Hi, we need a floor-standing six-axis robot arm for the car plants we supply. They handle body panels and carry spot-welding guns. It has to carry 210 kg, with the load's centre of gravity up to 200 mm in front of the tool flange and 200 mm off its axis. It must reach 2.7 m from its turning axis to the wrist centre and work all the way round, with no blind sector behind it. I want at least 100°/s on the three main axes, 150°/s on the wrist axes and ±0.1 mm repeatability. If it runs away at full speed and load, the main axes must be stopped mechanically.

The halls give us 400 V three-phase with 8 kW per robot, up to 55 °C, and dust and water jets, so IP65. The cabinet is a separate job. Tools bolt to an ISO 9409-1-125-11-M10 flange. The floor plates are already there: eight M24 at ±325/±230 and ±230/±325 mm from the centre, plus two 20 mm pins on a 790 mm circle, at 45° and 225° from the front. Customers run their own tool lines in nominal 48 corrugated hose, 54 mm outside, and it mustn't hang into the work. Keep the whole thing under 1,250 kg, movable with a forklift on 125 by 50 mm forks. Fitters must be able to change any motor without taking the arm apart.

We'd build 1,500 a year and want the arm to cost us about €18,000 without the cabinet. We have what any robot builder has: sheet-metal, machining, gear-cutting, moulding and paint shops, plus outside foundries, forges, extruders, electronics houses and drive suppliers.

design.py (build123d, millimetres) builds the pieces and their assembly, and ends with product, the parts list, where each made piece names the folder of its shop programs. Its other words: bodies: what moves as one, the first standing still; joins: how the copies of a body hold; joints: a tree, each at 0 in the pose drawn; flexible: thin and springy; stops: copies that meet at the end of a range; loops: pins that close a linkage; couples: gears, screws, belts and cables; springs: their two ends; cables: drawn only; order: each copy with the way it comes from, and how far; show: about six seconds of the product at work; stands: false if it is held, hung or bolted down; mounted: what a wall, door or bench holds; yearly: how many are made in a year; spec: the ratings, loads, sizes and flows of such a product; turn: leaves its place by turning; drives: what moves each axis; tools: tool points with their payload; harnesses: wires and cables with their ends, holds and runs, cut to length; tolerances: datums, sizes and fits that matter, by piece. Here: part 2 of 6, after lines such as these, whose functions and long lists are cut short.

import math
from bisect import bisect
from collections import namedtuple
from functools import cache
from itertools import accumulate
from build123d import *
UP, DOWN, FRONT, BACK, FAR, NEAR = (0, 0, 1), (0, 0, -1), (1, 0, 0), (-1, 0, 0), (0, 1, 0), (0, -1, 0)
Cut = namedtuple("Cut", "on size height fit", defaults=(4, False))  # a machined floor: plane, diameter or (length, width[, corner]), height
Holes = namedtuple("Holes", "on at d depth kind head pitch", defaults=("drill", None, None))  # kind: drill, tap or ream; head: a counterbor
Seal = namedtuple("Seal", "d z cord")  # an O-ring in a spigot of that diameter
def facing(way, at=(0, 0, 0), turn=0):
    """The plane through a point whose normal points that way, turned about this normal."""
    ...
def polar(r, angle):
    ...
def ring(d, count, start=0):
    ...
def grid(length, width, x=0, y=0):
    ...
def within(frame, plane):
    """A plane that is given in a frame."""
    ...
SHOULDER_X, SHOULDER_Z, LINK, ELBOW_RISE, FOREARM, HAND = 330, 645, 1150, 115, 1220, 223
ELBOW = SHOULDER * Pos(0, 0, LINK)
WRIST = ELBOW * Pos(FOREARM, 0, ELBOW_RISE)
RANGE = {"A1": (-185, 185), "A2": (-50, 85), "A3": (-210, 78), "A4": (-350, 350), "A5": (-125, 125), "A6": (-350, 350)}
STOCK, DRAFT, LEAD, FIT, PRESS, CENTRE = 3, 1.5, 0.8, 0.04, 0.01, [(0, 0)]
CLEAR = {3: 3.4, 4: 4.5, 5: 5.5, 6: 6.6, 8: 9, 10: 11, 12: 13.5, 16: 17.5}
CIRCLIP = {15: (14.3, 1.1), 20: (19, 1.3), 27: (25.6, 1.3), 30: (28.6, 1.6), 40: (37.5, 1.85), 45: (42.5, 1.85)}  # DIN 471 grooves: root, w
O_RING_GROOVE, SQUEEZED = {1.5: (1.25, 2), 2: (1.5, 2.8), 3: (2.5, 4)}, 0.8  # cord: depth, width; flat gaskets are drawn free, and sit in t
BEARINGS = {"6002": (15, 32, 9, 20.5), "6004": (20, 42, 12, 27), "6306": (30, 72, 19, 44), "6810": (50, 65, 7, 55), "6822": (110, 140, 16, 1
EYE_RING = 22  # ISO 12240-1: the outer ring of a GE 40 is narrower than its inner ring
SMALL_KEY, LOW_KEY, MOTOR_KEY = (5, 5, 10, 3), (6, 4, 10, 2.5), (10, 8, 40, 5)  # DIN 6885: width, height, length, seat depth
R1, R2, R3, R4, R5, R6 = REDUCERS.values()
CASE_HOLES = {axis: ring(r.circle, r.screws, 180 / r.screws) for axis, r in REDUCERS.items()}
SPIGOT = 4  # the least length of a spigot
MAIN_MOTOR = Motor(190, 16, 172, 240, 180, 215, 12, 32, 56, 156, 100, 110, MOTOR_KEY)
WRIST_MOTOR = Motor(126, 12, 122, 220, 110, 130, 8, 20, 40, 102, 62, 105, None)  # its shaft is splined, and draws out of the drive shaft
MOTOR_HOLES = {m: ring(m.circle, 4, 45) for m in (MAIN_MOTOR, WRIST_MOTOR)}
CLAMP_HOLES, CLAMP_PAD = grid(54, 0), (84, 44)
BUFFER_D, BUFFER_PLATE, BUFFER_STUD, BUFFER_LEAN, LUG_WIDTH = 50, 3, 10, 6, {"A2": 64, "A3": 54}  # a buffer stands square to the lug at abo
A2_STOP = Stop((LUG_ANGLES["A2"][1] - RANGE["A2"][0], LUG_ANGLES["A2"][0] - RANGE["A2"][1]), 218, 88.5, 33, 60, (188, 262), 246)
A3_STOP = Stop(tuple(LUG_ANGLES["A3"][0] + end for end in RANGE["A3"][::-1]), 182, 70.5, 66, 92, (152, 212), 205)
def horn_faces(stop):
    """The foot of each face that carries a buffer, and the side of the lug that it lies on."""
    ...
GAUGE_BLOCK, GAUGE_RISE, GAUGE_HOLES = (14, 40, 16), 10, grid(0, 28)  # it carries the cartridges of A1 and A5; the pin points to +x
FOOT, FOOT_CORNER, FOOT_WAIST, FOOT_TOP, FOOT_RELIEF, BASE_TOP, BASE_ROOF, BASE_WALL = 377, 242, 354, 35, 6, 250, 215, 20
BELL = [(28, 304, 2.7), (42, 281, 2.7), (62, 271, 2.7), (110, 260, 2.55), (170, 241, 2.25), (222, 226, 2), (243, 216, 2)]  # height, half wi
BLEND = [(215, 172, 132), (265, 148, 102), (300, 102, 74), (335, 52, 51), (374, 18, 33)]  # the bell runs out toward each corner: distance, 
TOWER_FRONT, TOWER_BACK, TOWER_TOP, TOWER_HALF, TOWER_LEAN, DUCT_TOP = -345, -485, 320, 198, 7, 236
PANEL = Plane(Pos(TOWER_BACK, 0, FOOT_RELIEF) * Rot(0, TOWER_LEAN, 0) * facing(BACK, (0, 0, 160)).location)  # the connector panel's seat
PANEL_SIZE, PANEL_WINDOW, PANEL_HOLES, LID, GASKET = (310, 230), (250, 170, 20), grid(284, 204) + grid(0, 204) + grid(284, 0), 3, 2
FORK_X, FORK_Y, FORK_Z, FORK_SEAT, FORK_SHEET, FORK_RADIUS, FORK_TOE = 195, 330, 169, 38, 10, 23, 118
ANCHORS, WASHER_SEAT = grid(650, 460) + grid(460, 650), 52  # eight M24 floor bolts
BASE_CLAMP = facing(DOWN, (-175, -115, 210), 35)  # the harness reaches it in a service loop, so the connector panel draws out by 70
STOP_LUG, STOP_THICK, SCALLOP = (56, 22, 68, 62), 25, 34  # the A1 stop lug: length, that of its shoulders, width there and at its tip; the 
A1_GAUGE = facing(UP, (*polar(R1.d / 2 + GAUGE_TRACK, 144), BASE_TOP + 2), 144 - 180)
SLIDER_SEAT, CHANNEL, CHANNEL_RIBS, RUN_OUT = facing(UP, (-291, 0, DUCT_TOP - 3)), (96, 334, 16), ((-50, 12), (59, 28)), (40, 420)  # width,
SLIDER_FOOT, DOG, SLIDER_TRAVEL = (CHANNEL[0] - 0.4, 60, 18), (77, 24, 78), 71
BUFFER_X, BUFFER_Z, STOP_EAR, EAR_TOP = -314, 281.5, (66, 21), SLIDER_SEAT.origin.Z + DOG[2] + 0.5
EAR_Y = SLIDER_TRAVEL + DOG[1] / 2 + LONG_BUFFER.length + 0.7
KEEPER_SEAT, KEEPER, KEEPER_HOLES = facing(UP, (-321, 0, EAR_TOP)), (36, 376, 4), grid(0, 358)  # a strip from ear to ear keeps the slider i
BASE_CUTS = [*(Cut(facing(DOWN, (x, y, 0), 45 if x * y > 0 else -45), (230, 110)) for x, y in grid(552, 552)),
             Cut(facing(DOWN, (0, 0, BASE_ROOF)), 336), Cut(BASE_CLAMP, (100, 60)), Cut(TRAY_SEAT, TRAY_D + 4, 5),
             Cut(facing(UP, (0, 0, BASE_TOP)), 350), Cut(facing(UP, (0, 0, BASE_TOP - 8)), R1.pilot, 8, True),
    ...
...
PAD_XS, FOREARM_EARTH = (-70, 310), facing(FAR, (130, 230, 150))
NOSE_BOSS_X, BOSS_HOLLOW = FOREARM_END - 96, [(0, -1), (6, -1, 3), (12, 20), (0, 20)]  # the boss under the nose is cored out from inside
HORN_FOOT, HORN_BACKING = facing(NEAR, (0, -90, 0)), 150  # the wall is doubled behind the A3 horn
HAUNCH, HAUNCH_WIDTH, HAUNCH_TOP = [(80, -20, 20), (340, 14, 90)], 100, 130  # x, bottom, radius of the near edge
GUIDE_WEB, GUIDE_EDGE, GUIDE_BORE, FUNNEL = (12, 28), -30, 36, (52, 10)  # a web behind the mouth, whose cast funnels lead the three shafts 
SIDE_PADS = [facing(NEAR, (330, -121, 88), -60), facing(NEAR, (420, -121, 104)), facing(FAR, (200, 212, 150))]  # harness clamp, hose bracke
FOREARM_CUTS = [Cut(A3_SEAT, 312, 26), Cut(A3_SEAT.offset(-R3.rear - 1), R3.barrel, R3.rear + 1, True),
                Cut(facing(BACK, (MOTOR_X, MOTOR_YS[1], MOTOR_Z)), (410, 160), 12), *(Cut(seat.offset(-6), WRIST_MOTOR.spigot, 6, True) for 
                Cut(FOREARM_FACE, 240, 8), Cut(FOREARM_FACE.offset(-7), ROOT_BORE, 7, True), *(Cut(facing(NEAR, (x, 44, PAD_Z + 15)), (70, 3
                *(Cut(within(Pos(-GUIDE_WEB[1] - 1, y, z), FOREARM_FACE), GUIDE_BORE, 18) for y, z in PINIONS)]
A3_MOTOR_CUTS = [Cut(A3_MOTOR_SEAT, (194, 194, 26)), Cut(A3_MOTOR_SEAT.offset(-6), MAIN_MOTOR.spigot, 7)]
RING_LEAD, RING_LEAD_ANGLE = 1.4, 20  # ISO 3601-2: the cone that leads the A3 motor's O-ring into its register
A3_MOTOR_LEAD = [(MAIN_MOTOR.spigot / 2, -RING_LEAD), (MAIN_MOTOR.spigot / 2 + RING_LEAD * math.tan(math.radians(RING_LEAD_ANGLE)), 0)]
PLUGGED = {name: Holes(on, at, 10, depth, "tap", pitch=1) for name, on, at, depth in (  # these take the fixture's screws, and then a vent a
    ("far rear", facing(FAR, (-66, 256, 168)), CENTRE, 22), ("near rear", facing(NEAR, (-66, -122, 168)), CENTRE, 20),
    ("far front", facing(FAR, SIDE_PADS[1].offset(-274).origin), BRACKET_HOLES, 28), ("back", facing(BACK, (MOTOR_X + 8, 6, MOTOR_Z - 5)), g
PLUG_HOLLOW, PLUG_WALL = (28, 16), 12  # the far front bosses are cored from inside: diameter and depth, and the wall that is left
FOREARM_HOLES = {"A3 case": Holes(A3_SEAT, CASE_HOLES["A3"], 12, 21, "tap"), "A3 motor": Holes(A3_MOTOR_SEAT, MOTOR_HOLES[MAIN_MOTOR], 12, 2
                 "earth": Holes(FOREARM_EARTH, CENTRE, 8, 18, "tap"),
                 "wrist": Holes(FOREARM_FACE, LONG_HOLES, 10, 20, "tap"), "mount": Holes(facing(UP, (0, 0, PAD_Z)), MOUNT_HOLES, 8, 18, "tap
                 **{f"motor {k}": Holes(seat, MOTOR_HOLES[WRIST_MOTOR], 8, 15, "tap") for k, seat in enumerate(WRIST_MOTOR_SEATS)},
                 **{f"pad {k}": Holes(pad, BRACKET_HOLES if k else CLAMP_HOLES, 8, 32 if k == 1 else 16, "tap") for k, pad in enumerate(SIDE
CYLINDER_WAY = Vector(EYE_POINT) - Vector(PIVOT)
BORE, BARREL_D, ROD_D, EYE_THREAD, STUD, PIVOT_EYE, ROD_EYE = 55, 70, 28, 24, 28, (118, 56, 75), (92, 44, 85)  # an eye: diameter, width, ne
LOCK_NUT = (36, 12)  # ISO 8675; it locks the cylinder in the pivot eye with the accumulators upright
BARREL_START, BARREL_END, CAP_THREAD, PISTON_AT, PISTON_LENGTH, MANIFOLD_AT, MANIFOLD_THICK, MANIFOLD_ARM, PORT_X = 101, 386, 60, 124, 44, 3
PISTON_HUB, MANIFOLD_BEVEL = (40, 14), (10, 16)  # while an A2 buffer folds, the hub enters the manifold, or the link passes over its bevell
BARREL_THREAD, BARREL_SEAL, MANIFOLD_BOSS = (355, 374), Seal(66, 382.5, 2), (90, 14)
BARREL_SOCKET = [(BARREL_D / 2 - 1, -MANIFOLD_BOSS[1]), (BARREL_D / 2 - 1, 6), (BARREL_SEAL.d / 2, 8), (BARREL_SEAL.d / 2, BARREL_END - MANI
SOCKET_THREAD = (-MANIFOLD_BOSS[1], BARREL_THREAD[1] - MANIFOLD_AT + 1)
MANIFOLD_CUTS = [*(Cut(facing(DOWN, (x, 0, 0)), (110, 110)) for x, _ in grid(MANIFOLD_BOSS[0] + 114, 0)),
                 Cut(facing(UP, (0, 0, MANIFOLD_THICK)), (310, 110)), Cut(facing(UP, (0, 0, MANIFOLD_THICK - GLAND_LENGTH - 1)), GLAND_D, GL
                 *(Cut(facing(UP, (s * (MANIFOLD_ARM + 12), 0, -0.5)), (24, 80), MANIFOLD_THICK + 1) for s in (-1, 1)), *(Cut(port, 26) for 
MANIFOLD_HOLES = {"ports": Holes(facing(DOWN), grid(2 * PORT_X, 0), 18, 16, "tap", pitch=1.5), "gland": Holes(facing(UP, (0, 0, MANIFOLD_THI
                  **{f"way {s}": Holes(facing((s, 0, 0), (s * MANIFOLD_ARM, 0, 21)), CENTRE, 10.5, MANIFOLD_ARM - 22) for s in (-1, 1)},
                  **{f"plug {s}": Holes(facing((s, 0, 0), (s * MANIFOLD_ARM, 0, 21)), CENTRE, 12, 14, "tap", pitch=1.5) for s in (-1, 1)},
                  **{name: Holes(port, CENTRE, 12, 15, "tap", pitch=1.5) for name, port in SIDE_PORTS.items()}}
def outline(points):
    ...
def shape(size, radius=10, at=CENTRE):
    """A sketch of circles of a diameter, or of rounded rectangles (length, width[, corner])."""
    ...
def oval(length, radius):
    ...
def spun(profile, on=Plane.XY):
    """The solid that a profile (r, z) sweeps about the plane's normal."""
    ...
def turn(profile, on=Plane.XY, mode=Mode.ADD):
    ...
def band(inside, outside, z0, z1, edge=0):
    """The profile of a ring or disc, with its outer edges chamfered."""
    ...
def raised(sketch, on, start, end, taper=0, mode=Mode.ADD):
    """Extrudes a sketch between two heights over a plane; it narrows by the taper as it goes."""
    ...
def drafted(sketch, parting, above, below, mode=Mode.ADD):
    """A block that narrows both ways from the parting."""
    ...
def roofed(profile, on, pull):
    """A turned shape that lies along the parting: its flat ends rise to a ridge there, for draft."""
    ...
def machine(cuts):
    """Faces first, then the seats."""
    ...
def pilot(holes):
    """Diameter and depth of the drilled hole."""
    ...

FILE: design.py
def drill(*patterns):
    bits = []
    for holes in patterns:
        d, depth = pilot(holes)
        steps = [*([holes.head] if holes.head else []), *([(holes.d, holes.depth)] if d < holes.d else []), (d, depth)]
        tops = [0.5, *(-z for _, z in steps)]
        bit = spun([(0, 0.5), *(p for (size, z), top in zip(steps, tops) for p in ((size / 2, top), (size / 2, -z))), (0, -depth - 0.3 * d)])
        bits += [holes.on.location * Pos(*p) * bit for p in holes.at]
    add(bits, mode=Mode.SUBTRACT, clean=False)


def heads(holes, lift=0, frame=Location()):
    """Where the screws of a pattern bear: in the counterbore, or lifted by what they clamp."""
    return [frame * holes.on.location * Pos(*p, lift - (holes.head[1] if holes.head else 0)) for p in holes.at]


def groove_of(seal):
    """Place, root diameter and width of an O-ring's groove."""
    depth, width = O_RING_GROOVE[seal.cord]
    return seal.z - width / 2, seal.d - 2 * depth, width


def cut_groove(at, root, width):
    turn(band(root, root + 20, at, at + width), mode=Mode.SUBTRACT)


def key_in(d, key, z):
    """The floor of a keyseat on a shaft along z; its length lies along the plane's x."""
    return Plane((d / 2 - key[3], 0, z), UP, FRONT)


def key_shape(key, on=Plane.XY, mode=Mode.ADD):
    raised(Pos((key[0] - key[2]) / 2, 0) * oval(key[2] - key[0], key[0] / 2), on, 0, key[1], mode=mode)


def keyway_top(d, key):
    return d / 2 - key[3] + key[1] + 0.3


def keyway(d, key, z0, z1):
    top, half = keyway_top(d, key), key[0] / 2
    raised(outline([(0, -half), (top, -half), (top, half), (0, half)]), Plane.XY, z0, z1, mode=Mode.SUBTRACT)


def tooth_gaps(count, module, backlash):
    """Involute gaps, 20 degrees, with a tooth on +x."""
    pitch, angle = module * count / 2, math.radians(20)
    base, root, tip = pitch * math.cos(angle), pitch - 1.25 * module, pitch + module + 0.2
    involute = lambda a: math.tan(a) - a
    half = lambda r: math.degrees(math.pi / 2 / count + backlash / 2 / pitch - involute(angle) + involute(math.acos(min(1, base / r))))
    radii = (max(base, root), (max(base, root) + tip) / 2, tip)
    flanks = [[polar(r, side * half(r)) for r in radii] for side in (-1, 1)]
    feet = [polar(root, side * half(root)) for side in (-1, 1)]
    edges = [*(Edge.make_three_point_arc(*f) for f in flanks), Edge.make_three_point_arc(feet[0], (root, 0), feet[1]), Edge.make_line(flanks[0][2], flanks[1][2])]
    gap = Face(Wire(edges + [Edge.make_line(foot, f[0]) for foot, f in zip(feet, flanks) if base > root]))
    return [Rot(0, 0, (k + 0.5) * 360 / count) * gap for k in range(count)]


def cut_teeth(count, z0, z1, module=MODULE, backlash=BACKLASH, mode=Mode.SUBTRACT):
    extrude([Pos(0, 0, z0) * gap for gap in tooth_gaps(count, module, backlash)], z1 - z0, dir=UP, mode=mode)


def fold(path, width, thick, radius, y=0):
    """A bent strip: path (x, z) is its underside, three points round one square bend."""
    a, b, c = map(Vector, path)
    first, second = (b - a).normalized(), (c - b).normalized()
    up, other = Vector(0, thick), first * (-thick * second.Y)
    corner = lambda p, outer: (p.X, p.Y, radius + thick * outer)
    flat = lambda p: (p.X, p.Y)
    section = outline([flat(a), corner(b, second.Y > 0), flat(c), flat(c + other), corner(b + up + other, second.Y < 0), flat(a + up)])
    raised(section, Plane.XZ, -y - width / 2, width / 2 - y)


# ---------------------------------------------------------------- Lofted bodies

def section(x, y0, y1, z0, z1, n, mid, slope):
    """The outline across X at x: y0 to y1 wide at height mid, z0 to z1 high, as full as n; both halves lean in from mid by slope."""
    y, half, edges = (y0 + y1) / 2, (y1 - y0) / 2, []
    for high, power in zip((z1 - mid, z0 - mid), n):
        lean = min(slope * abs(high), 0.6 * half)
        turns = [k * math.pi / 400 for k in range(401)]
        rise = [abs(math.sin(t)) ** (2 / power) if 0 < k < 400 else 0 for k, t in enumerate(turns)]
        fine = [(x, y + (half - lean * r) * math.copysign(abs(math.cos(t)) ** (2 / power), math.cos(t)), mid + high * r) for t, r in zip(turns, rise)]
        run = [0, *accumulate(math.dist(a, b) for a, b in zip(fine, fine[1:]))]
        spots = [(bisect(run, s := run[-1] * k / 16) - 1, s) for k in range(1, 16)]
        points = [Vector(fine[0]), *(Vector(fine[i]) + (Vector(fine[i + 1]) - Vector(fine[i])) * ((s - run[i]) / (run[i + 1] - run[i])) for i, s in spots), Vector(fine[-1])]
        ways = [Vector(0, -lean, way * high).normalized() * (run[-1] / 16) for way in (1, -1)]
        edges.append(Edge.make_spline(points, ways, parameters=list(range(17)), scale=False))
    return Wire(edges)


def closed_end(row, depth, how):
    """Rows that close an end over depth, as a "barrel" about Z, or "flat" with an edge of that radius."""
    x, y0, y1, z0, z1, n, mid = row
    y, rows = (y0 + y1) / 2, []
    for f in (0.12, 0.2, 0.3, 0.4, 0.5, 0.6, 0.7, 0.8, 0.87, 0.93, 0.97, 0.99, 1):
        fy, fz, edge = (f, 1 - (1 - f) ** 4 * 0.8, 0) if how == "barrel" else (1, 1, abs(depth) * (1 - f))
        rows.append((x + depth * (1 - math.sqrt(1 - f * f)), y + (y0 - y) * fy + edge, y + (y1 - y) * fy - edge, mid + (z0 - mid) * fz + edge, mid + (z1 - mid) * fz - edge, n, mid))
    return rows


def even(rows, count):
    """Rows at even steps, on curves that pass through the given ones and never overshoot them."""
    flat = [(*r[:5], *r[5], r[6]) for r in rows]
    steps = [math.hypot(b[0] - a[0], max(abs(v - u) for u, v in zip(a[1:5], b[1:5]))) for a, b in zip(flat, flat[1:])]
    rates = [[(v - u) / h for u, v in zip(a, b)] for a, b, h in zip(flat, flat[1:], steps)]
    slopes = [rates[0], *([2 * p * q / (p + q) if p * q > 0 else 0 for p, q in zip(a, b)] for a, b in zip(rates, rates[1:])), rates[-1]]
    out = []
    for i in range(count):
        s, k = i * sum(steps) / (count - 1), 0
        while k < len(steps) - 1 and s > steps[k]:
            s, k = s - steps[k], k + 1
        t, h = s / steps[k], steps[k]
        r = [(1 + 2 * t) * (1 - t) ** 2 * a + t * (1 - t) ** 2 * h * p + t * t * (3 - 2 * t) * b + t * t * (t - 1) * h * q for a, b, p, q in zip(flat[k], flat[k + 1], slopes[k], slopes[k + 1])]
        out.append((*r[:5], (r[5], r[6]), r[7]))
    return out


def body(rows, at, wall=0, mid=0, start=None, end=None, draft=DRAFT, count=18):
    """A smooth solid along the plane's X through rows (x, y0, y1, z0, z1, n), widest at z = mid; with a wall, the room inside it."""
    rows = [(*r[:5], r[5] if isinstance(r[5], tuple) else (r[5], r[5]), mid) for r in rows]
    around = list(zip(rows[:1] + rows[:-1], rows[1:] + rows[-1:]))
    rows = [(r[0], *(r[i] + wall * math.hypot(1, (b[i] - a[i]) / (b[0] - a[0])) * (1 if i % 2 else -1) for i in range(1, 5)), *r[5:]) for r, (a, b) in zip(rows, around)]
    if start:
        rows = closed_end((rows[0][0] + wall, *rows[0][1:]), start[0] - wall, start[1]) + rows[1:]
    if end:
        rows = rows[:-1] + closed_end((rows[-1][0] - wall, *rows[-1][1:]), wall - end[0], end[1])[::-1]
    return Solid.make_loft([at * section(*r, math.tan(math.radians(draft))) for r in even(rows, count)])


# ---------------------------------------------------------------- Castings: the skin as cast, less the cored room, less the machining

def bell(wall=0):
    return body([(z, -w, w, -w, w, n) for z, w, n in ([(-40, 282, 2.7), *BELL[2:]] if wall else BELL)], Plane((0, 0, 0), UP, FAR), wall, draft=0, count=14)


def tower(wall=0):
    """The cable duct and the connector tower behind it."""
    lean, low = math.tan(math.radians(TOWER_LEAN)), -40 if wall else FOOT_RELIEF
    back = lambda z: TOWER_BACK + wall + (z - FOOT_RELIEF) * lean
    with BuildPart() as part:
        raised(outline([(back(low), low), (0, low), (-20, DUCT_TOP - wall), (TOWER_FRONT - wall + 4, DUCT_TOP - wall, 8), (TOWER_FRONT - wall, TOWER_TOP - wall, 10), (back(TOWER_TOP - wall), TOWER_TOP - wall, 10)]), Plane.XZ, -FOOT, FOOT)
        half = TOWER_HALF - wall
        raised(outline([(-half - 2, -50), (half + 2, -50), (half - 10, TOWER_TOP - wall + 1, 22 - wall), (10 - half, TOWER_TOP - wall + 1, 22 - wall)]), Plane.YZ, -600, 10, mode=Mode.INTERSECT)
    return part.part


@cache
def base_skin():
    quarter = [(FOOT_WAIST, 130, 60), (FOOT, 200, 30), (FOOT, FOOT_CORNER, 25), (FOOT_CORNER, FOOT, 25), (200, FOOT, 30), (130, FOOT_WAIST, 60)]
    foot = outline([(c * x - s * y, s * x + c * y, r) for c, s in ((1, 0), (0, 1), (-1, 0), (0, -1)) for x, y, r in quarter])
    with BuildPart() as part:
        raised(foot, Plane.XY, FOOT_RELIEF, FOOT_TOP, 3)
        fillet(part.edges().group_by(Axis.Z)[-1], 6)
        for x, y in grid(552, 552):  # floor pads
            raised(shape((196, 80), 30), facing(UP, (x, y, 0), -45 if x * y > 0 else 45), FOOT_RELIEF, -STOCK, 3)
        raised(shape(WASHER_SEAT, at=ANCHORS[:2]), Plane.XY, FOOT_TOP, FOOT_TOP - 2, 10, Mode.SUBTRACT)  # the washer seats beside the tower are cast
        add(bell())
        add([body([(r, -half, half, 12, top, 2) for r, half, top in BLEND], facing(UP, turn=angle), mid=20, draft=0, count=7) for angle in range(45, 360, 90)])
        add(tower())
        raised(shape(R1.carrier + 8), Plane.XY, DUCT_TOP - 5, BASE_TOP + STOCK, 3)
        for x, width in CHANNEL_RIBS:
            raised(shape((width, CHANNEL[1] - 24), 4, [(x, 0)]), SLIDER_SEAT, -10, CHANNEL[2], DRAFT)
        spread = 2 * (BUFFER_Z - SLIDER_SEAT.origin.Z) * math.tan(math.radians(DRAFT))
        raised(shape(tuple(s + spread for s in STOP_EAR), 4, grid(0, 2 * EAR_Y + STOP_EAR[1], BUFFER_X - 4)), Plane.XY, SLIDER_SEAT.origin.Z, EAR_TOP + STOCK, DRAFT)
        raised(shape((22, 48), 5), A1_GAUGE, -22, STOCK, 3)
        raised(shape((122, 60), at=grid(266, 638)), Plane.XY, FOOT_TOP - 10, FORK_SEAT + STOCK, 3)
    return part.part


@cache
def base_room():
    with BuildPart() as part:
        add(bell(BASE_WALL))
        split(bisect_by=Plane.XY.offset(BASE_ROOF + 8), keep=Keep.BOTTOM)
        add(tower(BASE_WALL))
        turn([(118, BASE_ROOF + 10), (128, BASE_ROOF - STOCK), (162, BASE_ROOF - STOCK), (172, BASE_ROOF + 10)], mode=Mode.SUBTRACT)  # the bolt ring's boss
        raised(shape(CLAMP_PAD), BASE_CLAMP, -20, STOCK, 3, Mode.SUBTRACT)
        raised(shape(R1.pilot - 2 * STOCK), Plane.XY, BASE_ROOF, BASE_TOP + 40, DRAFT)
    return part.part


def make_base():
    with BuildPart() as part:
        add(base_skin())
        add(base_room(), mode=Mode.SUBTRACT)
        raised(shape(PANEL_WINDOW), PANEL, 5, -30, mode=Mode.SUBTRACT)
        machine(BASE_CUTS)
        drill(*BASE_HOLES.values())
    return part.part


def link_way(wall=0):
    """The hollow in the column's near side in which the link's foot turns."""
    return spun([(0, STOCK - wall), (264 + wall, STOCK - wall, 10 + wall), (276 + wall, 220), (0, 220)], A2_SEAT)


def motor_recess(wall=0):
    return spun([(0, STOCK - 4 * wall), (RECESS_D / 2 + wall, STOCK - 4 * wall, 2), (RECESS_D / 2 + 2.5 + wall, 88, 20), (RECESS_D / 2 + 52 + wall, 170), (0, 170)], A2_MOTOR_SEAT)


def horn(stop):
    """The outline of the block that carries an axis's two buffers."""
    corners = [(foot * Pos(r, 0)).position for foot, side in horn_faces(stop) for r in stop.horn[::side]]
    return outline([(corner.X, corner.Y, 3) for corner in corners])


@cache
def column_skin():
    table, cheek = R1.d / 2, CHEEK_D / 2
    with BuildPart() as part:
        add(body(HULL, Plane.XZ, start=(20, "flat"), count=26))
        add(link_way(), mode=Mode.SUBTRACT)
        add(roofed([(0, TABLE_Z - 1), (table, TABLE_Z - 1), (table, DECK_Z - 22, 24), (150, DECK_Z), (0, DECK_Z)], Plane.XY, FAR))
        turn([(0, -STOCK - 0.5), (cheek - 0.2, -STOCK - 0.5), (cheek, 0), (cheek - 0.6, 22, 4), (cheek - 3, 28, 4), (cheek - 6, CHEEK_Y, 4), (0, CHEEK_Y)], facing(FAR, A2_SEAT.origin))
        raised(horn(A2_STOP), A2_SEAT, 0, A2_STOP.height, DRAFT)
        drafted(outline([(-96, cheek - 32), (-CHEEK_EAR[0] / 2, CHEEK_EAR[1] + STOCK, 24), (CHEEK_EAR[0] / 2, CHEEK_EAR[1] + STOCK, 24), (96, cheek - 32)]), A2_SEAT, STOCK, 44)
        drafted(outline([(cheek - 22, -70), (CHEEK_PAD[1], -CHEEK_PAD[0] / 2, 12), (CHEEK_PAD[1], CHEEK_PAD[0] / 2, 12), (cheek - 22, 70)]), A2_SEAT, STOCK, CHEEK_Y - 4)
        add(motor_recess(), mode=Mode.SUBTRACT)
        drafted(shape(94, at=[PIVOT[::2]]), Plane.XZ, STOCK - PIVOT_FACE, 10)  # the pivot's boss is cast solid, and feeds the tail
        raised(shape((82, 50)), TAIL_PAD, -120, STOCK, DRAFT)
        raised(shape(CLAMP_PAD), SIDE_PAD, -25, STOCK, 3)
        drafted(shape((44, 50), 6, [(BELLY_PAD.origin.X, BELLY_PAD.origin.Z + 21)]), Plane.XZ, 42, 42)
        drafted(shape((124, 60), 6, [(BOX_AT[0], BOX_AT[2] - 23)]), Plane.XZ, 142, 8)  # the converter box's pad
        raised(shape((82, 42), 6, [(EAR_PAD.origin.X, TABLE_Z + 15.5)]), Plane.XZ, 170, 288, DRAFT)  # the hose bracket's ear
    return part.part


@cache
def column_room():
    with BuildPart() as part:
        add(body(HULL[1:-1], Plane.XZ, COLUMN_WALL))
        split(bisect_by=Plane.XY.offset(WELL_FLOOR))
        raised(shape(WELL, 34, [(WELL_X, WELL_Y)]), Plane.XY, 560, 780)
        add(link_way(COLUMN_WALL), mode=Mode.SUBTRACT)
        add(motor_recess(COLUMN_WALL), mode=Mode.SUBTRACT)
        raised(shape(96), PIVOT_BOSS, 0, -105, mode=Mode.SUBTRACT)
        raised(horn(A2_STOP), A2_SEAT, 0, -26, mode=Mode.SUBTRACT)
        raised(shape((204, 204), 24), A1_MOTOR_SEAT, -90, STOCK, DRAFT, Mode.SUBTRACT)  # the A1 motor's pedestal
        raised(shape((70, 40), 12), WELL_PAD, -35, 0, 3, Mode.SUBTRACT)
        turn([(0, WELL_FLOOR - 1), (75, WELL_FLOOR - 1), (64, SEAL_TOP - 1), (0, SEAL_TOP - 1)], mode=Mode.SUBTRACT)  # the seal's collar
        turn([(0, TABLE_Z - 12), (R1.barrel / 2 - STOCK, TABLE_Z - 12), (R1.barrel / 2 - 6, GEAR_ROOF, 10), (66, GEAR_ROOF), (66, CENTRE_SEAT - STOCK), (53, CENTRE_SEAT - STOCK),
              (53, A1_MOTOR_Z + 10), (0, A1_MOTOR_Z + 10)])  # A1 gear room and cable way
        turn([(0, -120), (36, -120), (36, -85, 8), (MAIN_MOTOR.spigot / 2 - STOCK, -50, 8), (MAIN_MOTOR.spigot / 2 - STOCK, 10), (0, 10)], A1_MOTOR_SEAT)
    return part.part


def shoulder_room():
    """The A2 gear room and the motor's bore."""
    bore, room = MAIN_MOTOR.spigot / 2 - STOCK, R2.barrel / 2 - STOCK
    with BuildPart() as part:
        turn([(0, 40), (room - 2, 40), (room, 0), (room - 2, -26, 6), (bore, -26), (bore - 2, -A2_MOTOR_Y - 35), (0, -A2_MOTOR_Y - 35)], A2_SEAT)
        raised(shape(MOTOR_BOSS[0], at=MOTOR_HOLES[MAIN_MOTOR]), A2_SEAT, -28, -MOTOR_BOSS[1], 8, Mode.SUBTRACT)
    return part.part


def make_column():
    with BuildPart() as part:
        add(column_skin())
        add(column_room(), mode=Mode.SUBTRACT)
        add(shoulder_room(), mode=Mode.SUBTRACT)
        machine(COLUMN_CUTS + FILLER_CUTS)
        drill(*COLUMN_HOLES.values())
    return part.part


def link_beam(wall=0):
    """The lofted beam, with its outer side planed to a gently curved face."""
    crown = [Vector(y + wall, z) for y, z in LINK_FACE]
    beyond = [crown[-1], Vector(-420, crown[-1].Y), Vector(-420, crown[0].Y), crown[0]]
    rows = [(z - (30 if wall and z < 0 else 0), *sides, (2.6, 5)) for z, *sides in LINK_ROWS]
    with BuildPart() as part:
        add(body(rows, Plane((0, 0, 0), UP, FAR), wall, LINK_PARTING - wall / 2, end=(LINK_ROWS[-1][2], "barrel"), count=44))
        extrude(Plane.YZ.offset(-300) * Face(Wire([Edge.make_spline(crown), *map(Edge.make_line, beyond, beyond[1:])])), 600, dir=FRONT, mode=Mode.SUBTRACT)
    return part.part


def link_rib():
    """The rib that runs up the outer face from land to land."""
    (width, height), (low, high) = LINK_RIB, (pad.origin.Z for pad in LINK_PADS[:2])
    crown = Plane.YZ * Edge.make_spline([Vector(p) for p in LINK_FACE])
    across = outline([(-width / 2 - 2, 4), (width / 2 + 2, 4), (width / 2 - 2, -height, 3), (2 - width / 2, -height, 3)]).outer_wire()
    with BuildPart() as part:
        add(Solid.make_loft([Pos(crown @ (k / 10)) * across for k in range(1, 9)]))
        raised(shape(900), Plane.XY, low, high, mode=Mode.INTERSECT)
    return part.part


def stop_lugs(seats, width, inner, outer, rim, top):
    """The lugs on a hub that reach past the reducer's case to the buffers."""
    for on in seats:
        drafted(shape((outer - inner + 30, width), 8, [((outer + inner - 30) / 2, 0)]), on, top - LINK_PARTING, 7)
    turn([(0, rim - LINK_PARTING), (inner, rim - LINK_PARTING), (inner + 3, top - LINK_PARTING + 1), (0, top - LINK_PARTING + 1)], seats[0], Mode.SUBTRACT)


@cache
def link_skin():
    foot, head, head_floor = R2.d / 2, R3.d / 2, A3_Y - R3.length + STOCK
    with BuildPart() as part:
        add(link_beam())
        turn([(0, FOOT_RIM + 5), (foot - 4, FOOT_RIM + 5), (foot, LINK_PARTING), (foot - 3, LINK_PARTING - 17, 12), (0, LINK_PARTING - 20)], facing(FAR))
        turn([(0, HEAD_RIM + 5), (head - 1, HEAD_RIM + 5), (head + 1, LINK_PARTING), (head + 0.6, LINK_PARTING - 9, 6), (head - 16, LINK_PARTING - 24), (0, LINK_PARTING - 24)], facing(FAR, (0, 0, LINK)))
        stop_lugs(LUG_SEATS["A2"], LUG_WIDTH["A2"], foot + 4, A2_STOP.lug, FOOT_RIM + STOCK, LUG_TOPS["A2"])
        stop_lugs(LUG_SEATS["A3"], LUG_WIDTH["A3"], head + 4, A3_STOP.lug, HEAD_RIM + STOCK, LUG_TOPS["A3"])
        turn([(0, 0), (R2.barrel / 2 + 7, 0), (R2.barrel / 2 + 4, -R2.length - 2, 4), (144, -R2.length - 2), (140, STOCK - R2.length), (0, STOCK - R2.length)], facing(FAR), Mode.SUBTRACT)
        turn([(0, 0), (R3.barrel / 2 + 9, 0), (R3.barrel / 2 + 4, head_floor - 5, 4), (109, head_floor - 5), (106, head_floor), (0, head_floor)], facing(FAR, (0, 0, LINK)), Mode.SUBTRACT)
        drafted(shape(2 * LUG_R + 4, at=[EYE_AT]), Plane.XZ.offset(-LINK_PARTING), LINK_PARTING - LUG_FACE + STOCK, LUG_BACK - LINK_PARTING)
        raised(shape(38, at=LINK_BOSSES), Plane.XZ, -LINK_BOSS_Y - 31, STOCK - LINK_BOSS_Y, 5)
        for pad in LINK_PADS[:2]:
            raised(shape(CLAMP_PAD), pad, -12, STOCK, 5)
            raised(shape(LINK_LAND, 6), pad, -14, STOCK, 5)
        add(link_rib())
    return part.part


@cache
def link_room():
    with BuildPart() as part:
        add(link_beam(LINK_WALL))
        turn([(0, -100), (200, -100), (200, LINK_PARTING - 24), (0, LINK_PARTING - 24)], facing(FAR), Mode.SUBTRACT)
        raised(shape((200, 190), 30, [(0, 120)]), Plane.XZ, 200, 260)  # the way from the foot's hollow into the beam
        turn([(0, -60), (R2.pilot / 2 - 5, -60), (R2.pilot / 2 - STOCK, -142), (172, -142, 12), (174, LINK_PARTING - 3, 12), (0, LINK_PARTING - 6)], facing(FAR))
        raised(shape(2 * LUG_R + 10, at=[EYE_AT]), Plane.XZ, -LUG_BACK, 350, mode=Mode.SUBTRACT)
        raised(shape(PIN_D - 5), LINK_LUG, STOCK, 1 - LINK_PIN - PIN_RECESS[1])
        raised(outline([(-300, -80), (-128, -80), (-128, 30, 30), (-215, 190), (-300, 190)]), Plane.XZ, -PIVOT[1] - EYE_SLOT / 2, -PIVOT[1] + EYE_SLOT / 2)  # the rod eye's slot
        turn([(0, STOCK), (98, STOCK), (104, -4), (142, -4), (170, -40), (0, -40)], HEAD_INSIDE, Mode.SUBTRACT)
        raised(shape(CLAMP_PAD), LINK_PADS[2], -40, STOCK, 2, Mode.SUBTRACT)
        raised(shape(R3.pilot - 2 * STOCK), HEAD_INSIDE, 10, -75, DRAFT)
    return part.part


def link_window():
    with BuildPart() as part:
        raised(outline([(-2 * WINDOW_D / 3, WINDOW_D / 2, WINDOW_D / 2 - 1), (2 * WINDOW_D / 3, WINDOW_D / 2, WINDOW_D / 2 - 1), (44, -WINDOW_DROP - 30, 55), (-44, -WINDOW_DROP - 30, 55)]), HEAD_INSIDE, 40, 175, 1)
    return part.part


def make_link_arm():
    with BuildPart() as part:
        add(link_skin())
        add(link_room(), mode=Mode.SUBTRACT)
        add(link_window(), mode=Mode.SUBTRACT)
        machine(LINK_CUTS + BOSS_CUTS)
        drill(*LINK_HOLES.values())
    return part.part


def haunch(wall=0):
    """The hollow haunch that carries the tube's underside on to the A3 drum; with a wall, the room inside it."""
    near, rise = wall - HAUNCH_WIDTH, HAUNCH_WIDTH * math.tan(math.radians(DRAFT))
    with BuildPart() as part:
        loft([Plane.YZ.offset(x) * outline([(-wall, bottom + wall), (near, bottom + wall + rise, edge - wall), (near, HAUNCH_TOP), (-wall, HAUNCH_TOP)]) for x, bottom, edge in HAUNCH], ruled=True)
    return part.part

@cache
def forearm_skin():
    drum = R3.d / 2
    with BuildPart() as part:
        add(body(FOREARM_ROWS, Plane.XZ, count=22))
        turn([(0, -A3_Y + STOCK), (drum, -A3_Y + STOCK), (drum + 1, 72, 10), (132, -STOCK, 8), (0, -STOCK)], facing(NEAR))
        add(haunch())
        drafted(shape((MOTOR_PLATE + 16, 148), 8, [(MOTOR_X + MOTOR_PLATE / 2 - 2, MOTOR_Z)]), Plane.XZ, 124, 265)
        add(roofed([(0, -46), (108, -46), (FOREARM_D / 2, -22, 20), (FOREARM_D / 2, STOCK), (0, STOCK)], FOREARM_FACE, FAR))
        drafted(shape((44, 60), 8, [(x, PAD_Z - 26) for x in PAD_XS]), Plane.XZ, 42, 42)
        drafted(shape((28, 24), 8, [(NOSE_BOSS_X, 2)]), Plane.XZ, 13, 13)  # the boss under the nose
        raised(horn(A3_STOP), HORN_FOOT, 0, A3_STOP.height, DRAFT)
        for name in ("far rear", "near rear", "far front", "earth"):
            raised(shape(24, at=FOREARM_HOLES[name].at), FOREARM_HOLES[name].on, -24, 0, 3)
        for pad in SIDE_PADS:
            raised(shape((88, 48), 14), pad, -40, 0, 3)
    return part.part


@cache
def forearm_room():
    with BuildPart() as part:
        add(body(FOREARM_ROWS, Plane.XZ, FOREARM_WALL, count=22))
        add(haunch(FOREARM_WALL))
        raised(shape((FOREARM_END - MOTOR_X - MOTOR_PLATE - 34, 400), at=[((FOREARM_END + MOTOR_X + MOTOR_PLATE - 34) / 2, 100)]), Plane.XZ, -300, 300, mode=Mode.INTERSECT)
        turn([(0, 130), (R3.d / 2 + 14, 130), (R3.d / 2 + 14, 95), (R3.d / 2 - 6, 72), (130, 72), (129, 30), (118, -12), (0, -12)], facing(NEAR), Mode.SUBTRACT)
        for pad in SIDE_PADS:
            raised(shape((80, 30), 14), pad, 0, -28, mode=Mode.SUBTRACT)
        raised(shape(HORN_BACKING, at=[horn(A3_STOP).center()]), HORN_FOOT, 6, 40, mode=Mode.SUBTRACT)
        turn(BOSS_HOLLOW, facing(UP, (NOSE_BOSS_X, 0, 0)))
        raised(shape(PLUG_HOLLOW[0], at=PLUGGED["far front"].at), PLUGGED["far front"].on, -PLUG_WALL - PLUG_HOLLOW[1], -PLUG_WALL, 25)
        turn([(0, -40), (ROOT_BORE / 2 - STOCK, -40), (ROOT_BORE / 2 - STOCK, 70), (0, 74)], FOREARM_FACE)
        raised(shape((200, 120), at=[(0, GUIDE_EDGE + 60)]), FOREARM_FACE, -GUIDE_WEB[0], -GUIDE_WEB[1], mode=Mode.SUBTRACT)
        for y, z in PINIONS:
            turn([(0, -1), (FUNNEL[0] / 2, -1), (FUNNEL[0] / 2, 0), (FUNNEL[0] / 2 - FUNNEL[1], FUNNEL[1]), (0, FUNNEL[1])], within(Pos(-GUIDE_WEB[1], y, z), FOREARM_FACE))
        raised(shape(24, at=PLUGGED["back"].at), PLUGGED["back"].on, 0, 30)
        raised(shape(20, at=PLUGGED["back"].at), PLUGGED["back"].on, MOTOR_X - FOREARM_END + 50, MOTOR_X - FOREARM_END)  # a key reaches the fixture's screws through the web
        for seat, stock in zip(WRIST_MOTOR_SEATS, (STOCK, STOCK, 2 * STOCK)):  # the ways round the far hole are thicker, and feed the plate's far corners
            turn([(0, -30), (40, -30), (WRIST_MOTOR.spigot / 2 - stock, -7), (WRIST_MOTOR.spigot / 2 - stock, 60), (0, 63)], seat)
    return part.part


def elbow_room():
    """The A3 gear room and the motor's bore."""
    bore, seat = MAIN_MOTOR.spigot / 2 - STOCK, R3.barrel / 2 - STOCK
    return spun([(0, 140), (seat - 1.5, 140), (seat, 95), (119, 95), (118, 40, 10), (bore, 28), (bore, 0), (bore - 1, -30), (0, -30)], facing(NEAR))


def make_forearm():
    with BuildPart() as part:
        add(forearm_skin())
        add(forearm_room(), mode=Mode.SUBTRACT)
        add(elbow_room(), mode=Mode.SUBTRACT)
        machine(FOREARM_CUTS + A3_MOTOR_CUTS)
        turn([(0, -RING_LEAD), *A3_MOTOR_LEAD, (0, 0)], A3_MOTOR_SEAT, Mode.SUBTRACT)
        drill(*FOREARM_HOLES.values())
    return part.part


@cache
def wrist_root_skin():
    back, front, room, (flute, depth, length) = ROOT_X - STOCK, A4_X + STOCK, ROOT_BORE / 2, ROOT_FLUTES
    with BuildPart() as part:
        turn([(27, WEB_X), (room - 3, WEB_X, 3), (room - 1.5, back), (FOREARM_D / 2, back), (R4.d / 2, front), (room - 2, front), (room - 4, A4_X - 30, 4), (28, A4_X - 30)], facing(FRONT))
        for y, z in ring(R4.d + flute - 2 * depth, R4.screws):
            turn([(0, -length), (flute / 2 - 2 * depth, -length), (flute / 2, 0), (0, 0)], facing(FRONT, (front, y, z)), Mode.SUBTRACT)
    return part.part


def make_wrist_root():
    with BuildPart() as part:
        add(wrist_root_skin())
        machine(ROOT_CUTS)
        drill(*ROOT_HOLES.values())
    return part.part


@cache
def wrist_body_skin():
    with BuildPart() as part:
        add(body([(x, -w, w, -h, h, n) for x, w, h, n in NECK], Plane.XY, count=10))
        add(roofed(band(0, 180, NECK_X - STOCK, NECK_X + NECK_FLANGE + 2), facing(FRONT), UP))
        turn([(0, 30), (60, 30), (46, 64), (0, 64)], facing(FRONT, (NECK_X, 0, 0)))
        add(roofed(band(0, 2 * HEAD_R, HEAD_NEAR - STOCK, HEAD_FAR + STOCK), facing(FAR), UP))
        drafted(shape((22, 18), 3, [(A5_GAUGE.origin.X, HEAD_NEAR - STOCK + 9)]), Plane.XY, 22, 22)  # the gauge block's pad
        raised(outline([(HEAD_FRONT + STOCK + 1, 0), (HEAD_FRONT + 2, -70), (90, 0), (HEAD_FRONT + 2, 70)]), Plane.XZ, -70, 70, mode=Mode.SUBTRACT)
    return part.part


@cache
def wrist_body_room():
    with BuildPart() as part:
        turn([(0, NECK_X - 52), (33, NECK_X - 50), (33, NECK_X + 24), (31, NECK_X + 26), (31, FRONT_BEARING_X + 1), (33, FRONT_BEARING_X + 3), (33, 110), (0, 112)], facing(FRONT))
        turn([(0, -92), (29, -90), (29, 22), (34, 24), (34, 100), (0, 102)], facing(FAR))
    return part.part


def make_wrist_body():
    with BuildPart() as part:
        add(wrist_body_skin())
        add(wrist_body_room(), mode=Mode.SUBTRACT)
        machine(NECK_CUTS)
        turn(band(2 * HEAD_SEAT[0], 190, NECK_FLANGE, NECK_FLANGE + HEAD_SEAT[1]), facing(FRONT, (NECK_X, 0, 0)), Mode.SUBTRACT)
        drill(*NECK_HOLES.values())
    return part.part


@cache
def swivel_skin():
    ring_face = A5_Y - R5.flange + STOCK
    with BuildPart() as part:
        add(body([(10, -70, 93, -82, 82, 6), (70, -70, 91, -72, 72, 5), (145, -70, 76, -58, 58, 2.5)], Plane.XY, count=8))
        split(bisect_by=Plane.XZ.offset(-FORK_NEAR - 1), keep=Keep.BOTTOM)
        raised(oval(CROSS_X, CASE_R), Plane.XZ, -FORK_NEAR - 2, STOCK - CASE_FACE)
        add(roofed([(0, 92), (50, 92), (R6.d / 2 + 2, 122, 12), (R6.d / 2 + 2, A6_X + STOCK), (0, A6_X + STOCK)], facing(FRONT), UP))
        add(roofed(band(0, R5.d, FORK_FAR - 0.5, ring_face), facing(FAR), UP))
        nose = SWIVEL_HOLES["notch"].on.origin
        drafted(shape((36, 12), 2, [(nose.X + 18, nose.Y - 1.5)]), Plane.XY, 7, 7)
    return part.part


@cache
def swivel_room():
    swing, clear = 180 - RANGE["A5"][1] - 1, NECK[-1][2] + 2
    tip, (dx, dz) = clear / math.sin(math.radians(swing)), polar(130, swing)
    with BuildPart() as part:
        raised(outline([(tip, 0), (tip + dx, dz), (-110, dz), (-110, -dz), (tip + dx, -dz)]), Plane.XZ, -FORK_FAR, -FORK_NEAR)  # the neck swings here
        raised(shape(2 * HEAD_R + 4), Plane.XZ, -FORK_FAR, -FORK_NEAR)
        turn([(0, FORK_FAR - 2), (R5.barrel / 2 - STOCK, FORK_FAR - 2), (R5.barrel / 2 - STOCK, 135), (0, 138)], facing(FAR))
        raised(oval(CROSS_X, CASE_ROOM), Plane.XZ, STOCK - CASE_FLOOR, 110)
        raised(shape(46, at=grid(CROSS_X, 0, CROSS_X / 2)), Plane.XZ, 0, 80)
        turn([(0, CROSS_X + 6), (26, CROSS_X + 6), (26, A6_X - 34), (R6.barrel / 2 - STOCK, A6_X - 34, 3), (R6.barrel / 2 - STOCK, A6_X + 40), (0, A6_X + 43)], facing(FRONT))
    return part.part


def make_swivel_housing():
    with BuildPart() as part:
        add(swivel_skin())
        add(swivel_room(), mode=Mode.SUBTRACT)
        machine(SWIVEL_CUTS)
        drill(*SWIVEL_HOLES.values())
    return part.part


@cache
def wrist_cover_skin():
    with BuildPart() as part:
        raised(oval(CROSS_X, CASE_R + 0.5), Plane.XY, -STOCK, COVER_HEIGHT, 2)
        fillet(part.edges().group_by(Axis.Z)[-1], 8)
        raised(oval(CROSS_X, CASE_ROOM - 1), Plane.XY, -STOCK, COVER_HEIGHT - 6, 15, Mode.SUBTRACT)
        fillet(part.edges().filter_by_position(Axis.Z, COVER_HEIGHT - 6.1, COVER_HEIGHT - 5.9), 4)
        for r, z, mode in ((CASE_ROOM, COVER_HEIGHT, Mode.ADD), (CASE_ROOM - 9, COVER_HEIGHT - 6, Mode.SUBTRACT)):
            gable = outline([(-r, z), (r, z), (0, z + COVER_RIDGE * r / CASE_ROOM, 20)])
            raised(gable, Plane.YZ, 0, CROSS_X, mode=mode)
            half = split(Plane.YZ * gable, Plane.XZ, Keep.BOTTOM, mode=Mode.PRIVATE).face()
            add([Pos(x, 0) * Rot(0, 0, angle) * Solid.revolve(half, 180, Axis.Z) for x, angle in ((0, 0), (CROSS_X, 180))], mode=mode)
    return part.part


def make_wrist_cover():
    with BuildPart() as part:
        add(wrist_cover_skin())
        machine(COVER_CUTS)
        drill(*COVER_DRILLED.values())
    return part.part


def wrist_cap_skin():
    return spun([(0, CAP_ROOM), (68, CAP_ROOM, 5), (R5.barrel / 2 - 2, -STOCK), (R5.d / 2 + 0.5, -STOCK), (R5.d / 2 - 0.3, 19, 5), (66, CAP_HEIGHT, 20), (0, CAP_HEIGHT)])


def make_wrist_cap():
    with BuildPart() as part:
        add(wrist_cap_skin())
        machine(CAP_CUTS)
        drill(*CAP_DRILLED.values())
    return part.part


@cache
def converter_box_skin():
    top, grown = BOX_HEIGHT + STOCK, 2 * STOCK * math.tan(math.radians(DRAFT))
    with BuildPart() as part:
        raised(shape(tuple(s + grown for s in BOX_SIZE)), Plane.XY, top, -STOCK, DRAFT)
        raised(shape(tuple(s - 2 * BOX_WALL for s in BOX_SIZE), 18), Plane.XY, top, 8, DRAFT, Mode.SUBTRACT)
        raised(shape(17, at=LID_HOLES), Plane.XY, 4, top, 1.2)
        raised(shape(11, at=BOARD_HOLES), facing(UP, BOARD_AT), -16, 0, 6)
    return part.part


def make_converter_box():
    with BuildPart() as part:
        add(converter_box_skin())
        machine(BOX_CUTS)
        drill(*BOX_DRILLED.values())
    return part.part


def eye_cuts(size):
    d, width, neck = size
    return [*(Cut(facing(way).offset(width / 2), d + 6) for way in (NEAR, FAR)), Cut(facing(FAR).offset(-EYE_RING / 2), BEARINGS["GE40"][1] - FIT, (width + EYE_RING) / 2, True), Cut(facing(UP, (0, 0, neck)), 60, 6)]


def eye_hole(size):
    return Holes(facing(UP, (0, 0, size[2])), CENTRE, EYE_THREAD, STUD + 3, "tap", pitch=2)


@cache
def eye_skin(size):
    r, half, neck = size[0] / 2, size[1] / 2 + STOCK, size[2]
    with BuildPart() as part:
        turn([(27, 0), (28.5, -half), (r - 1.5, -half, 6), (r, 0), (r - 1.5, half, 6), (28.5, half)], facing(FAR))
        turn([(0, 34), (half - 4, 34), (half - 4, neck + 2), (0, neck + STOCK)])
    return part.part


def make_eye(size):
    with BuildPart() as part:
        add(eye_skin(size))
        machine(eye_cuts(size))
        drill(eye_hole(size))
    return part.part


def make_pivot_eye():
    return make_eye(PIVOT_EYE)


def make_rod_eye():
    return make_eye(ROD_EYE)


@cache
def manifold_skin():
    arm, nose, (run, drop) = MANIFOLD_ARM + STOCK, MANIFOLD_BOSS[1] + STOCK, MANIFOLD_BEVEL
    bevel = [(MANIFOLD_ARM + run, MANIFOLD_THICK - 2 * drop), (MANIFOLD_ARM + run, MANIFOLD_THICK + drop), (MANIFOLD_ARM - 2 * run, MANIFOLD_THICK + drop)]
    side = [(arm, 24, 3), (50, 24, 12), (32, 46, 20), (-32, 46, 20), (-50, 24, 12), (-arm, 24, 3)]
    with BuildPart() as part:
        drafted(outline(side + [(-x, -y, r) for x, y, r in side]), Plane.XY, MANIFOLD_THICK + STOCK, STOCK)
        for end in (-1, 1):
            raised(outline([(end * x, z) for x, z in bevel]), Plane.XZ, -arm, arm, mode=Mode.SUBTRACT)
        raised(shape(MANIFOLD_BOSS[0]), Plane.XY, 0, -nose, DRAFT)
        turn([(0, -nose), (31, -nose), (30, 0), (17.5, 0), (19.5, MANIFOLD_THICK + STOCK), (0, MANIFOLD_THICK + STOCK)], mode=Mode.SUBTRACT)
    return part.part


def make_manifold():
    with BuildPart() as part:
        add(manifold_skin())
        machine([*MANIFOLD_CUTS, Cut(facing(DOWN).offset(MANIFOLD_BOSS[1]), MANIFOLD_BOSS[0] + 2)])
        turn([(0, BARREL_SOCKET[0][1]), *BARREL_SOCKET, (0, BARREL_SOCKET[-1][1])], mode=Mode.SUBTRACT)
        turn(band(0, BARREL_D, *SOCKET_THREAD), mode=Mode.SUBTRACT)
        drill(*MANIFOLD_HOLES.values())
    return part.part


# ---------------------------------------------------------------- Wrist drive: shafts and gears lie along z
# Each gear is a keyed, light press fit between a shoulder and a circlip.
# After hardening, a gear shop grinds the spur gears' flanks to ISO 1328 grade 5; here they are hobbed to that finished size

def plate_profile():
    spigot, guide, rim = (ROOT_BORE - FIT) / 2, (ROOT_BORE - 0.3) / 2, FOREARM_D / 2
    return [(0, PLATE_BACK), (guide - LEAD, PLATE_BACK), (guide, PLATE_BACK + LEAD), (guide, SEAM_X), (rim - LEAD, SEAM_X), (rim, SEAM_X + LEAD), (rim, ROOT_X), (spigot, ROOT_X),
            (spigot, PLATE_X - LEAD), (spigot - LEAD, PLATE_X), (0, PLATE_X)]


def make_bearing_plate():
    d, width, depth = PLATE_GROOVE
    with BuildPart() as part:
        turn(plate_profile(), facing(FRONT))
        turn(band(d - width, d + width, ROOT_X - depth, ROOT_X), facing(FRONT), Mode.SUBTRACT)
        machine([*PLATE_CUTS, BORE_GROOVE])
        drill(*PLATE_HOLES.values())
    return part.part


PINION_TAIL, MOTOR_JOINT = PLATE_BACK - JOINT_GAP - JOINT_BORE, SPIGOT + JOINT_GAP + JOINT_REACH
SPLINE_NECK = (PINION_TAIL + SPLINE_LENGTH, 14, 14)  # the hob runs out here
SNAP_GROOVE = (PINION_TAIL + 3, 11.8, 1.8)  # the ring closes into it while the socket's teeth pass over
MOTOR_JOINTS = [(ELBOW * Pos(MOTOR_X + MOTOR_JOINT, y, MOTOR_Z)).position for y in MOTOR_YS]
WRIST_JOINTS = [(WRIST * Pos(PINION_TAIL + JOINT_BORE - JOINT_REACH, y, z)).position for y, z in PINIONS]
CARDANS = {axis: (Plane(a, (b - a).cross(Vector(UP)) * -1, b - a).location, (b - a).length) for axis, a, b in zip(PINION_ANGLE, MOTOR_JOINTS, WRIST_JOINTS)}


def pinion_profile(axis):
    journal, middle, tip, end = (CARDAN_D + PRESS) / 2, 13, MODULE * (PINION_TEETH + 2) / 2, WEB_X + 12
    start, stop = WHEEL_X[axis] - 1, WHEEL_X[axis] + GEAR_WIDTH + 1
    nose, teeth = SNAP_RING[0] / 2, SNAP_GROOVE[0] + SNAP_GROOVE[2]
    tail = [(nose - 1, PINION_TAIL), (nose, PINION_TAIL + 1), (nose, teeth), (SPLINE_D / 2, teeth + 1.5), (SPLINE_D / 2, PLATE_BACK - 3), (journal, PLATE_BACK - 1)]
    return [(0, PINION_TAIL), *tail, (journal, PLATE_X), (middle, PLATE_X), (middle, start), (tip, start), (tip, stop),
            (middle, stop), (middle, WEB_X), (journal, WEB_X), (journal, end - LEAD), (journal - LEAD, end), (0, end)]


def make_pinion_shaft(axis):
    with BuildPart() as part:
        turn(pinion_profile(axis))
        cut_teeth(PINION_TEETH, WHEEL_X[axis] - 2, WHEEL_X[axis] + GEAR_WIDTH + 2)
        for groove in (SNAP_GROOVE, SPLINE_NECK):
            cut_groove(*groove)
        cut_teeth(SPLINE_TEETH, PINION_TAIL - 1, SPLINE_NECK[0] + 1, SPLINE_MODULE, SPLINE_PLAY)
    return part.part


def make_a4_pinion_shaft():
    return make_pinion_shaft("A4")


def make_a5_pinion_shaft():
    return make_pinion_shaft("A5")


def make_a6_pinion_shaft():
    return make_pinion_shaft("A6")


def key_for(d):
    return SMALL_KEY if d == SHAFT_D else LOW_KEY


def wheel_profile(teeth, bore):
    r, tip = bore / 2, MODULE * (teeth + 2) / 2
    return [(r, 0.5), (r + 0.5, 0), (tip, 0), (tip, GEAR_WIDTH), (r + 0.5, GEAR_WIDTH), (r, GEAR_WIDTH - 0.5)]


def make_wheel(teeth, bore):
    with BuildPart() as part:
        turn(wheel_profile(teeth, bore))
        cut_teeth(teeth, -1, GEAR_WIDTH + 1)
        keyway(bore, key_for(bore), -1, GEAR_WIDTH + 1)
    return part.part


def make_a4_wheel():
    return make_wheel(WHEEL_TEETH, WHEEL_BORE["A4"])


def make_a5_wheel():
    return make_wheel(WHEEL_TEETH, WHEEL_BORE["A5"])


def make_a6_wheel():
    return make_wheel(WHEEL_TEETH, WHEEL_BORE["A6"])


TRANSFER_DRILLED = Holes(facing(UP, (0, 0, GEAR_WIDTH)), SLEEVE_HOLES, 10, GEAR_WIDTH + 1)  # the sleeve's screws and a puller pass here


def make_transfer_gear():
    with BuildPart() as part:
        add(make_wheel(CROSS_TEETH, SHAFT_D))
        drill(TRANSFER_DRILLED)
    return part.part


Shaft = namedtuple("Shaft", "d bore start end keys rings tail", defaults=[()])  # rings: the face that each circlip holds, and its side of that face; tail: thinner steps (d, end)
LARGE_KEY_AT, SMALL_KEY_AT = 44, 23  # from a bevel's apex
TUBE = Shaft(TUBE_D, TUBE_BORE, WHEEL_X["A5"] - SHAFT_END, -SMALL_BEVEL[2] - THRUST_BEARING[1], (WHEEL_X["A5"] + 6, -LARGE_KEY_AT), [(WHEEL_X["A5"], -1), (REAR_BEARING_X, -1), (-LARGE_HUB, 1)],
             [(WHEEL_BORE["A5"], WHEEL_X["A5"] + GEAR_WIDTH), (TUBE_D - 0.3, REAR_BEARING_X - 5)])
INNER = Shaft(SHAFT_D, 0, INNER_BEARING_X - SHAFT_END, SHAFT_END - SMALL_BEVEL[0], (WHEEL_X["A6"] + 6, -SMALL_KEY_AT),
              [(INNER_BEARING_X, -1), (WHEEL_X["A6"] + GEAR_WIDTH, 1), (-SMALL_BEVEL[0], 1)])
CROSS = Shaft(SHAFT_D, 0, SMALL_BEVEL[0] - SHAFT_END, CROSS_GEAR_Y + GEAR_WIDTH + SHAFT_END, (SMALL_KEY_AT, CROSS_GEAR_Y + 5.5), [(SMALL_BEVEL[0], -1), (CROSS_GEAR_Y + GEAR_WIDTH, 1)])
NEEDLE = (21, 12)  # HK 1512


def seat_at(shaft, z):
    return next((d for d, end in shaft.tail if z < end), shaft.d)


def ring_grooves(shaft):
    """Place, root diameter and width of each circlip's groove."""
    return [(face - width * (side < 0), root, width) for face, side in shaft.rings for root, width in [CIRCLIP[seat_at(shaft, face)]]]


def key_seats(shaft):
    return [key_in(seat_at(shaft, z), key_for(shaft.d), z) for z in shaft.keys]


def shaft_profile(shaft):
    steps, (seat, depth) = [*shaft.tail, (shaft.d, shaft.end)], NEEDLE
    (first, _), *outside, (last, _) = [((d + PRESS) / 2, z) for (d, end), (_, start) in zip(steps, [(0, shaft.start), *steps]) for z in (start, end)]
    needle_seat = [(seat / 2 + 0.5, shaft.end), (seat / 2, shaft.end - 0.5), (seat / 2, shaft.end - depth - 0.5), (shaft.bore / 2, shaft.end - depth - 0.5)]
    return [(shaft.bore / 2, shaft.start), (first - 0.5, shaft.start), (first, shaft.start + 0.5), *outside, (last, shaft.end - 0.5), (last - 0.5, shaft.end),
            *(needle_seat if shaft == TUBE else [(shaft.bore / 2, shaft.end)])]


def make_shaft(shaft):
    with BuildPart() as part:
        turn(shaft_profile(shaft))
        for groove in ring_grooves(shaft):
            cut_groove(*groove)
        for seat in key_seats(shaft):
            key_shape(key_for(shaft.d), seat, Mode.SUBTRACT)
    return part.part


def make_a5_hollow_shaft():
    return make_shaft(TUBE)


def make_a6_inner_shaft():
    return make_shaft(INNER)


def make_cross_shaft():
    return make_shaft(CROSS)


def drive_shaft_holes(axis):
    return Holes(facing(FRONT, (DRIVE_TUBE[1] / 2, 0, 0)), [(0, HUB_START + HUB_PIN), (0, round(CARDANS[axis][1], 2) - HUB_START - HUB_PIN)], 6, DRIVE_TUBE[1] + 1, "ream")


def drive_shaft_profile(axis):
    start, end, bore, (seat, depth) = HUB_START + 1, round(CARDANS[axis][1]) - HUB_START - 1, DRIVE_TUBE[0] / 2, HUB_SPIGOT
    mouth = [(seat / 2 + 0.5, 0), (seat / 2, 0.5), (seat / 2, depth + 1), (bore, depth + 1)]
    return [*band(*DRIVE_TUBE, start, end, 0.5)[1:-1], *((r, end - z) for r, z in mouth), *((r, start + z) for r, z in mouth[::-1])]


def make_drive_shaft(axis):
    with BuildPart() as part:
        turn(drive_shaft_profile(axis))
        drill(drive_shaft_holes(axis))
    return part.part


def make_a4_drive_shaft():
    return make_drive_shaft("A4")


def make_a5_drive_shaft():
    return make_drive_shaft("A5")


def make_a6_drive_shaft():
    return make_drive_shaft("A6")


def sleeve_profile():
    start, nose, seat, rim, (_, bore, wide, _) = SMALL_BEVEL[2], SLEEVE_NOSE / 2, (SLEEVE_D - FIT) / 2, SLEEVE_FLANGE / 2, BEARINGS["6002"]
    outside = [(nose - LEAD, start), (nose, start + LEAD), (nose, 1 - HEAD_NEAR), (seat - LEAD, 1 - HEAD_NEAR), (seat, 1 - HEAD_NEAR + LEAD), (seat, -CASE_FLOOR), (rim, -CASE_FLOOR), (rim, SLEEVE_END)]
    inside = [(bore / 2 + 0.5, start), (bore / 2, start + 0.5), (bore / 2, start + wide), (13.5, start + wide), (13.5, SLEEVE_END - wide), (bore / 2, SLEEVE_END - wide), (bore / 2, SLEEVE_END - 0.5), (bore / 2 + 0.5, SLEEVE_END)]
    return outside + inside[::-1]


SLEEVE_DRILLED, SLEEVE_SEAL = Holes(facing(UP, (0, 0, SLEEVE_END)), SLEEVE_HOLES, CLEAR[5], 7), Seal(SLEEVE_D, 62, 2)


def make_bearing_sleeve():
    return make_turned(sleeve_profile(), [groove_of(SLEEVE_SEAL)], [SLEEVE_DRILLED])


def flange_profile():
    recess, floor, spigot = FLANGE_RECESS[0] / 2, FLANGE_THICK - FLANGE_RECESS[1], R6.pilot / 2
    return [(0, 5), (spigot, 5), (spigot, LEAD), (spigot + LEAD, 0), *band(0, FLANGE_D, 0, FLANGE_THICK, 1)[1:-1], (recess + LEAD, FLANGE_THICK), (recess, FLANGE_THICK - LEAD), (recess, floor), (0, floor)]

def make_tool_flange():
    with BuildPart() as part:
        turn(flange_profile())
        drill(*FLANGE_HOLES.values())
    return part.part


TUBE_SEAT, TUBE_TRACK = R1.bore / 2 + FIT, (R1.bore - FIT) / 2  # it is pressed into the carrier, and ground and hard-chromed for the seal's lip
CABLE_TUBE = [(46, 205), (TUBE_SEAT - 1, 205), (TUBE_SEAT, 206), (TUBE_SEAT, 288), (TUBE_TRACK, 290), (TUBE_TRACK, TUBE_TOP - 1.5), (TUBE_TRACK - 1.5, TUBE_TOP), (46, TUBE_TOP), (44, TUBE_TOP - 4), (44, 209)]
TUBE_SEAL = Seal(R1.bore, 256, 2)


def make_cable_tube():
    return make_turned(CABLE_TUBE, [groove_of(TUBE_SEAL)])


# ---------------------------------------------------------------- A1 stop and gauge block

STOP_DRILLED = Holes(facing(UP, (0, 0, STOP_THICK)), [CASE_HOLES["A1"][k] for k in (0, -1)], CLEAR[16], STOP_THICK + 1)
SLIDER_CUTS = [Cut(facing(DOWN), (120, 80)), Cut(facing(UP, (0, 0, DOG[2])), (120, 50)),
               *(Cut(facing((side, 0, 0), (side * SLIDER_FOOT[0] / 2, 0, DOG[2] / 2)), (90, 110), 12) for side in (1, -1))]


def stop_lug_blank():
    """A tongue whose two ears straddle a tooth of the A1 ring."""
    (length, shoulder, root, tip), rim, half = STOP_LUG, R1.d / 2, SCALLOP / 2 - 0.3
    ear = lambda along, across: tuple((Rot(0, 0, 180 / R1.screws) * Pos(R1.circle / 2 + along, across)).position)[:2]
    side = [ear(21.5, -half), (*ear(-half, -half), half), (*ear(-half, half), half), ear(19, half), (rim + shoulder, root / 2, 10), (rim + length, tip / 2, 3)]
    return make_flat(outline(side + [(x, -y, *r) for x, y, *r in side[::-1]]), STOP_THICK)


def make_stop_lug():
    with BuildPart() as part:
        add(stop_lug_blank())
        drill(STOP_DRILLED)
    return part.part


@cache
def stop_slider_skin():
    """A foot that runs in the channel, and the dog that stands on it."""
    length, width, foot = SLIDER_FOOT
    with BuildPart() as part:
        drafted(shape((length + 2 * STOCK + 2, width), 3), Plane.XY, foot, STOCK)
        raised(shape((DOG[0] + STOCK, DOG[1] + 0.4), 2, [((DOG[0] - length - STOCK) / 2, 0)]), Plane.XY, foot, DOG[2] + STOCK, DRAFT)
    return part.part


def make_stop_slider():
    with BuildPart() as part:
        add(stop_slider_skin())
        machine(SLIDER_CUTS)
    return part.part


def make_slider_keeper():
    return make_flat(shape(KEEPER), LID, shape(CLEAR[6], at=KEEPER_HOLES))


GAUGE_DRILLED = {"screws": Holes(facing(UP, (0, 0, GAUGE_BLOCK[2])), GAUGE_HOLES, CLEAR[5], GAUGE_BLOCK[2] + 1, head=(10, 5.5)),
                 "probe": Holes(facing(BACK, (-GAUGE_BLOCK[0] / 2, 0, GAUGE_RISE)), CENTRE, 8, GAUGE_BLOCK[0] + 3, "tap")}


def make_gauge_block():
    with BuildPart() as part:
        Box(*GAUGE_BLOCK, align=(Align.CENTER, Align.CENTER, Align.MIN))
        drill(*GAUGE_DRILLED.values())
    return part.part


# ---------------------------------------------------------------- Counterbalance

ROD_END, CAP_TIP, CAP_BACK = round(CYLINDER_WAY.length, 2) - ROD_EYE[2], PIVOT_EYE[2] - STUD, PIVOT_EYE[2] + LOCK_NUT[1] + 4
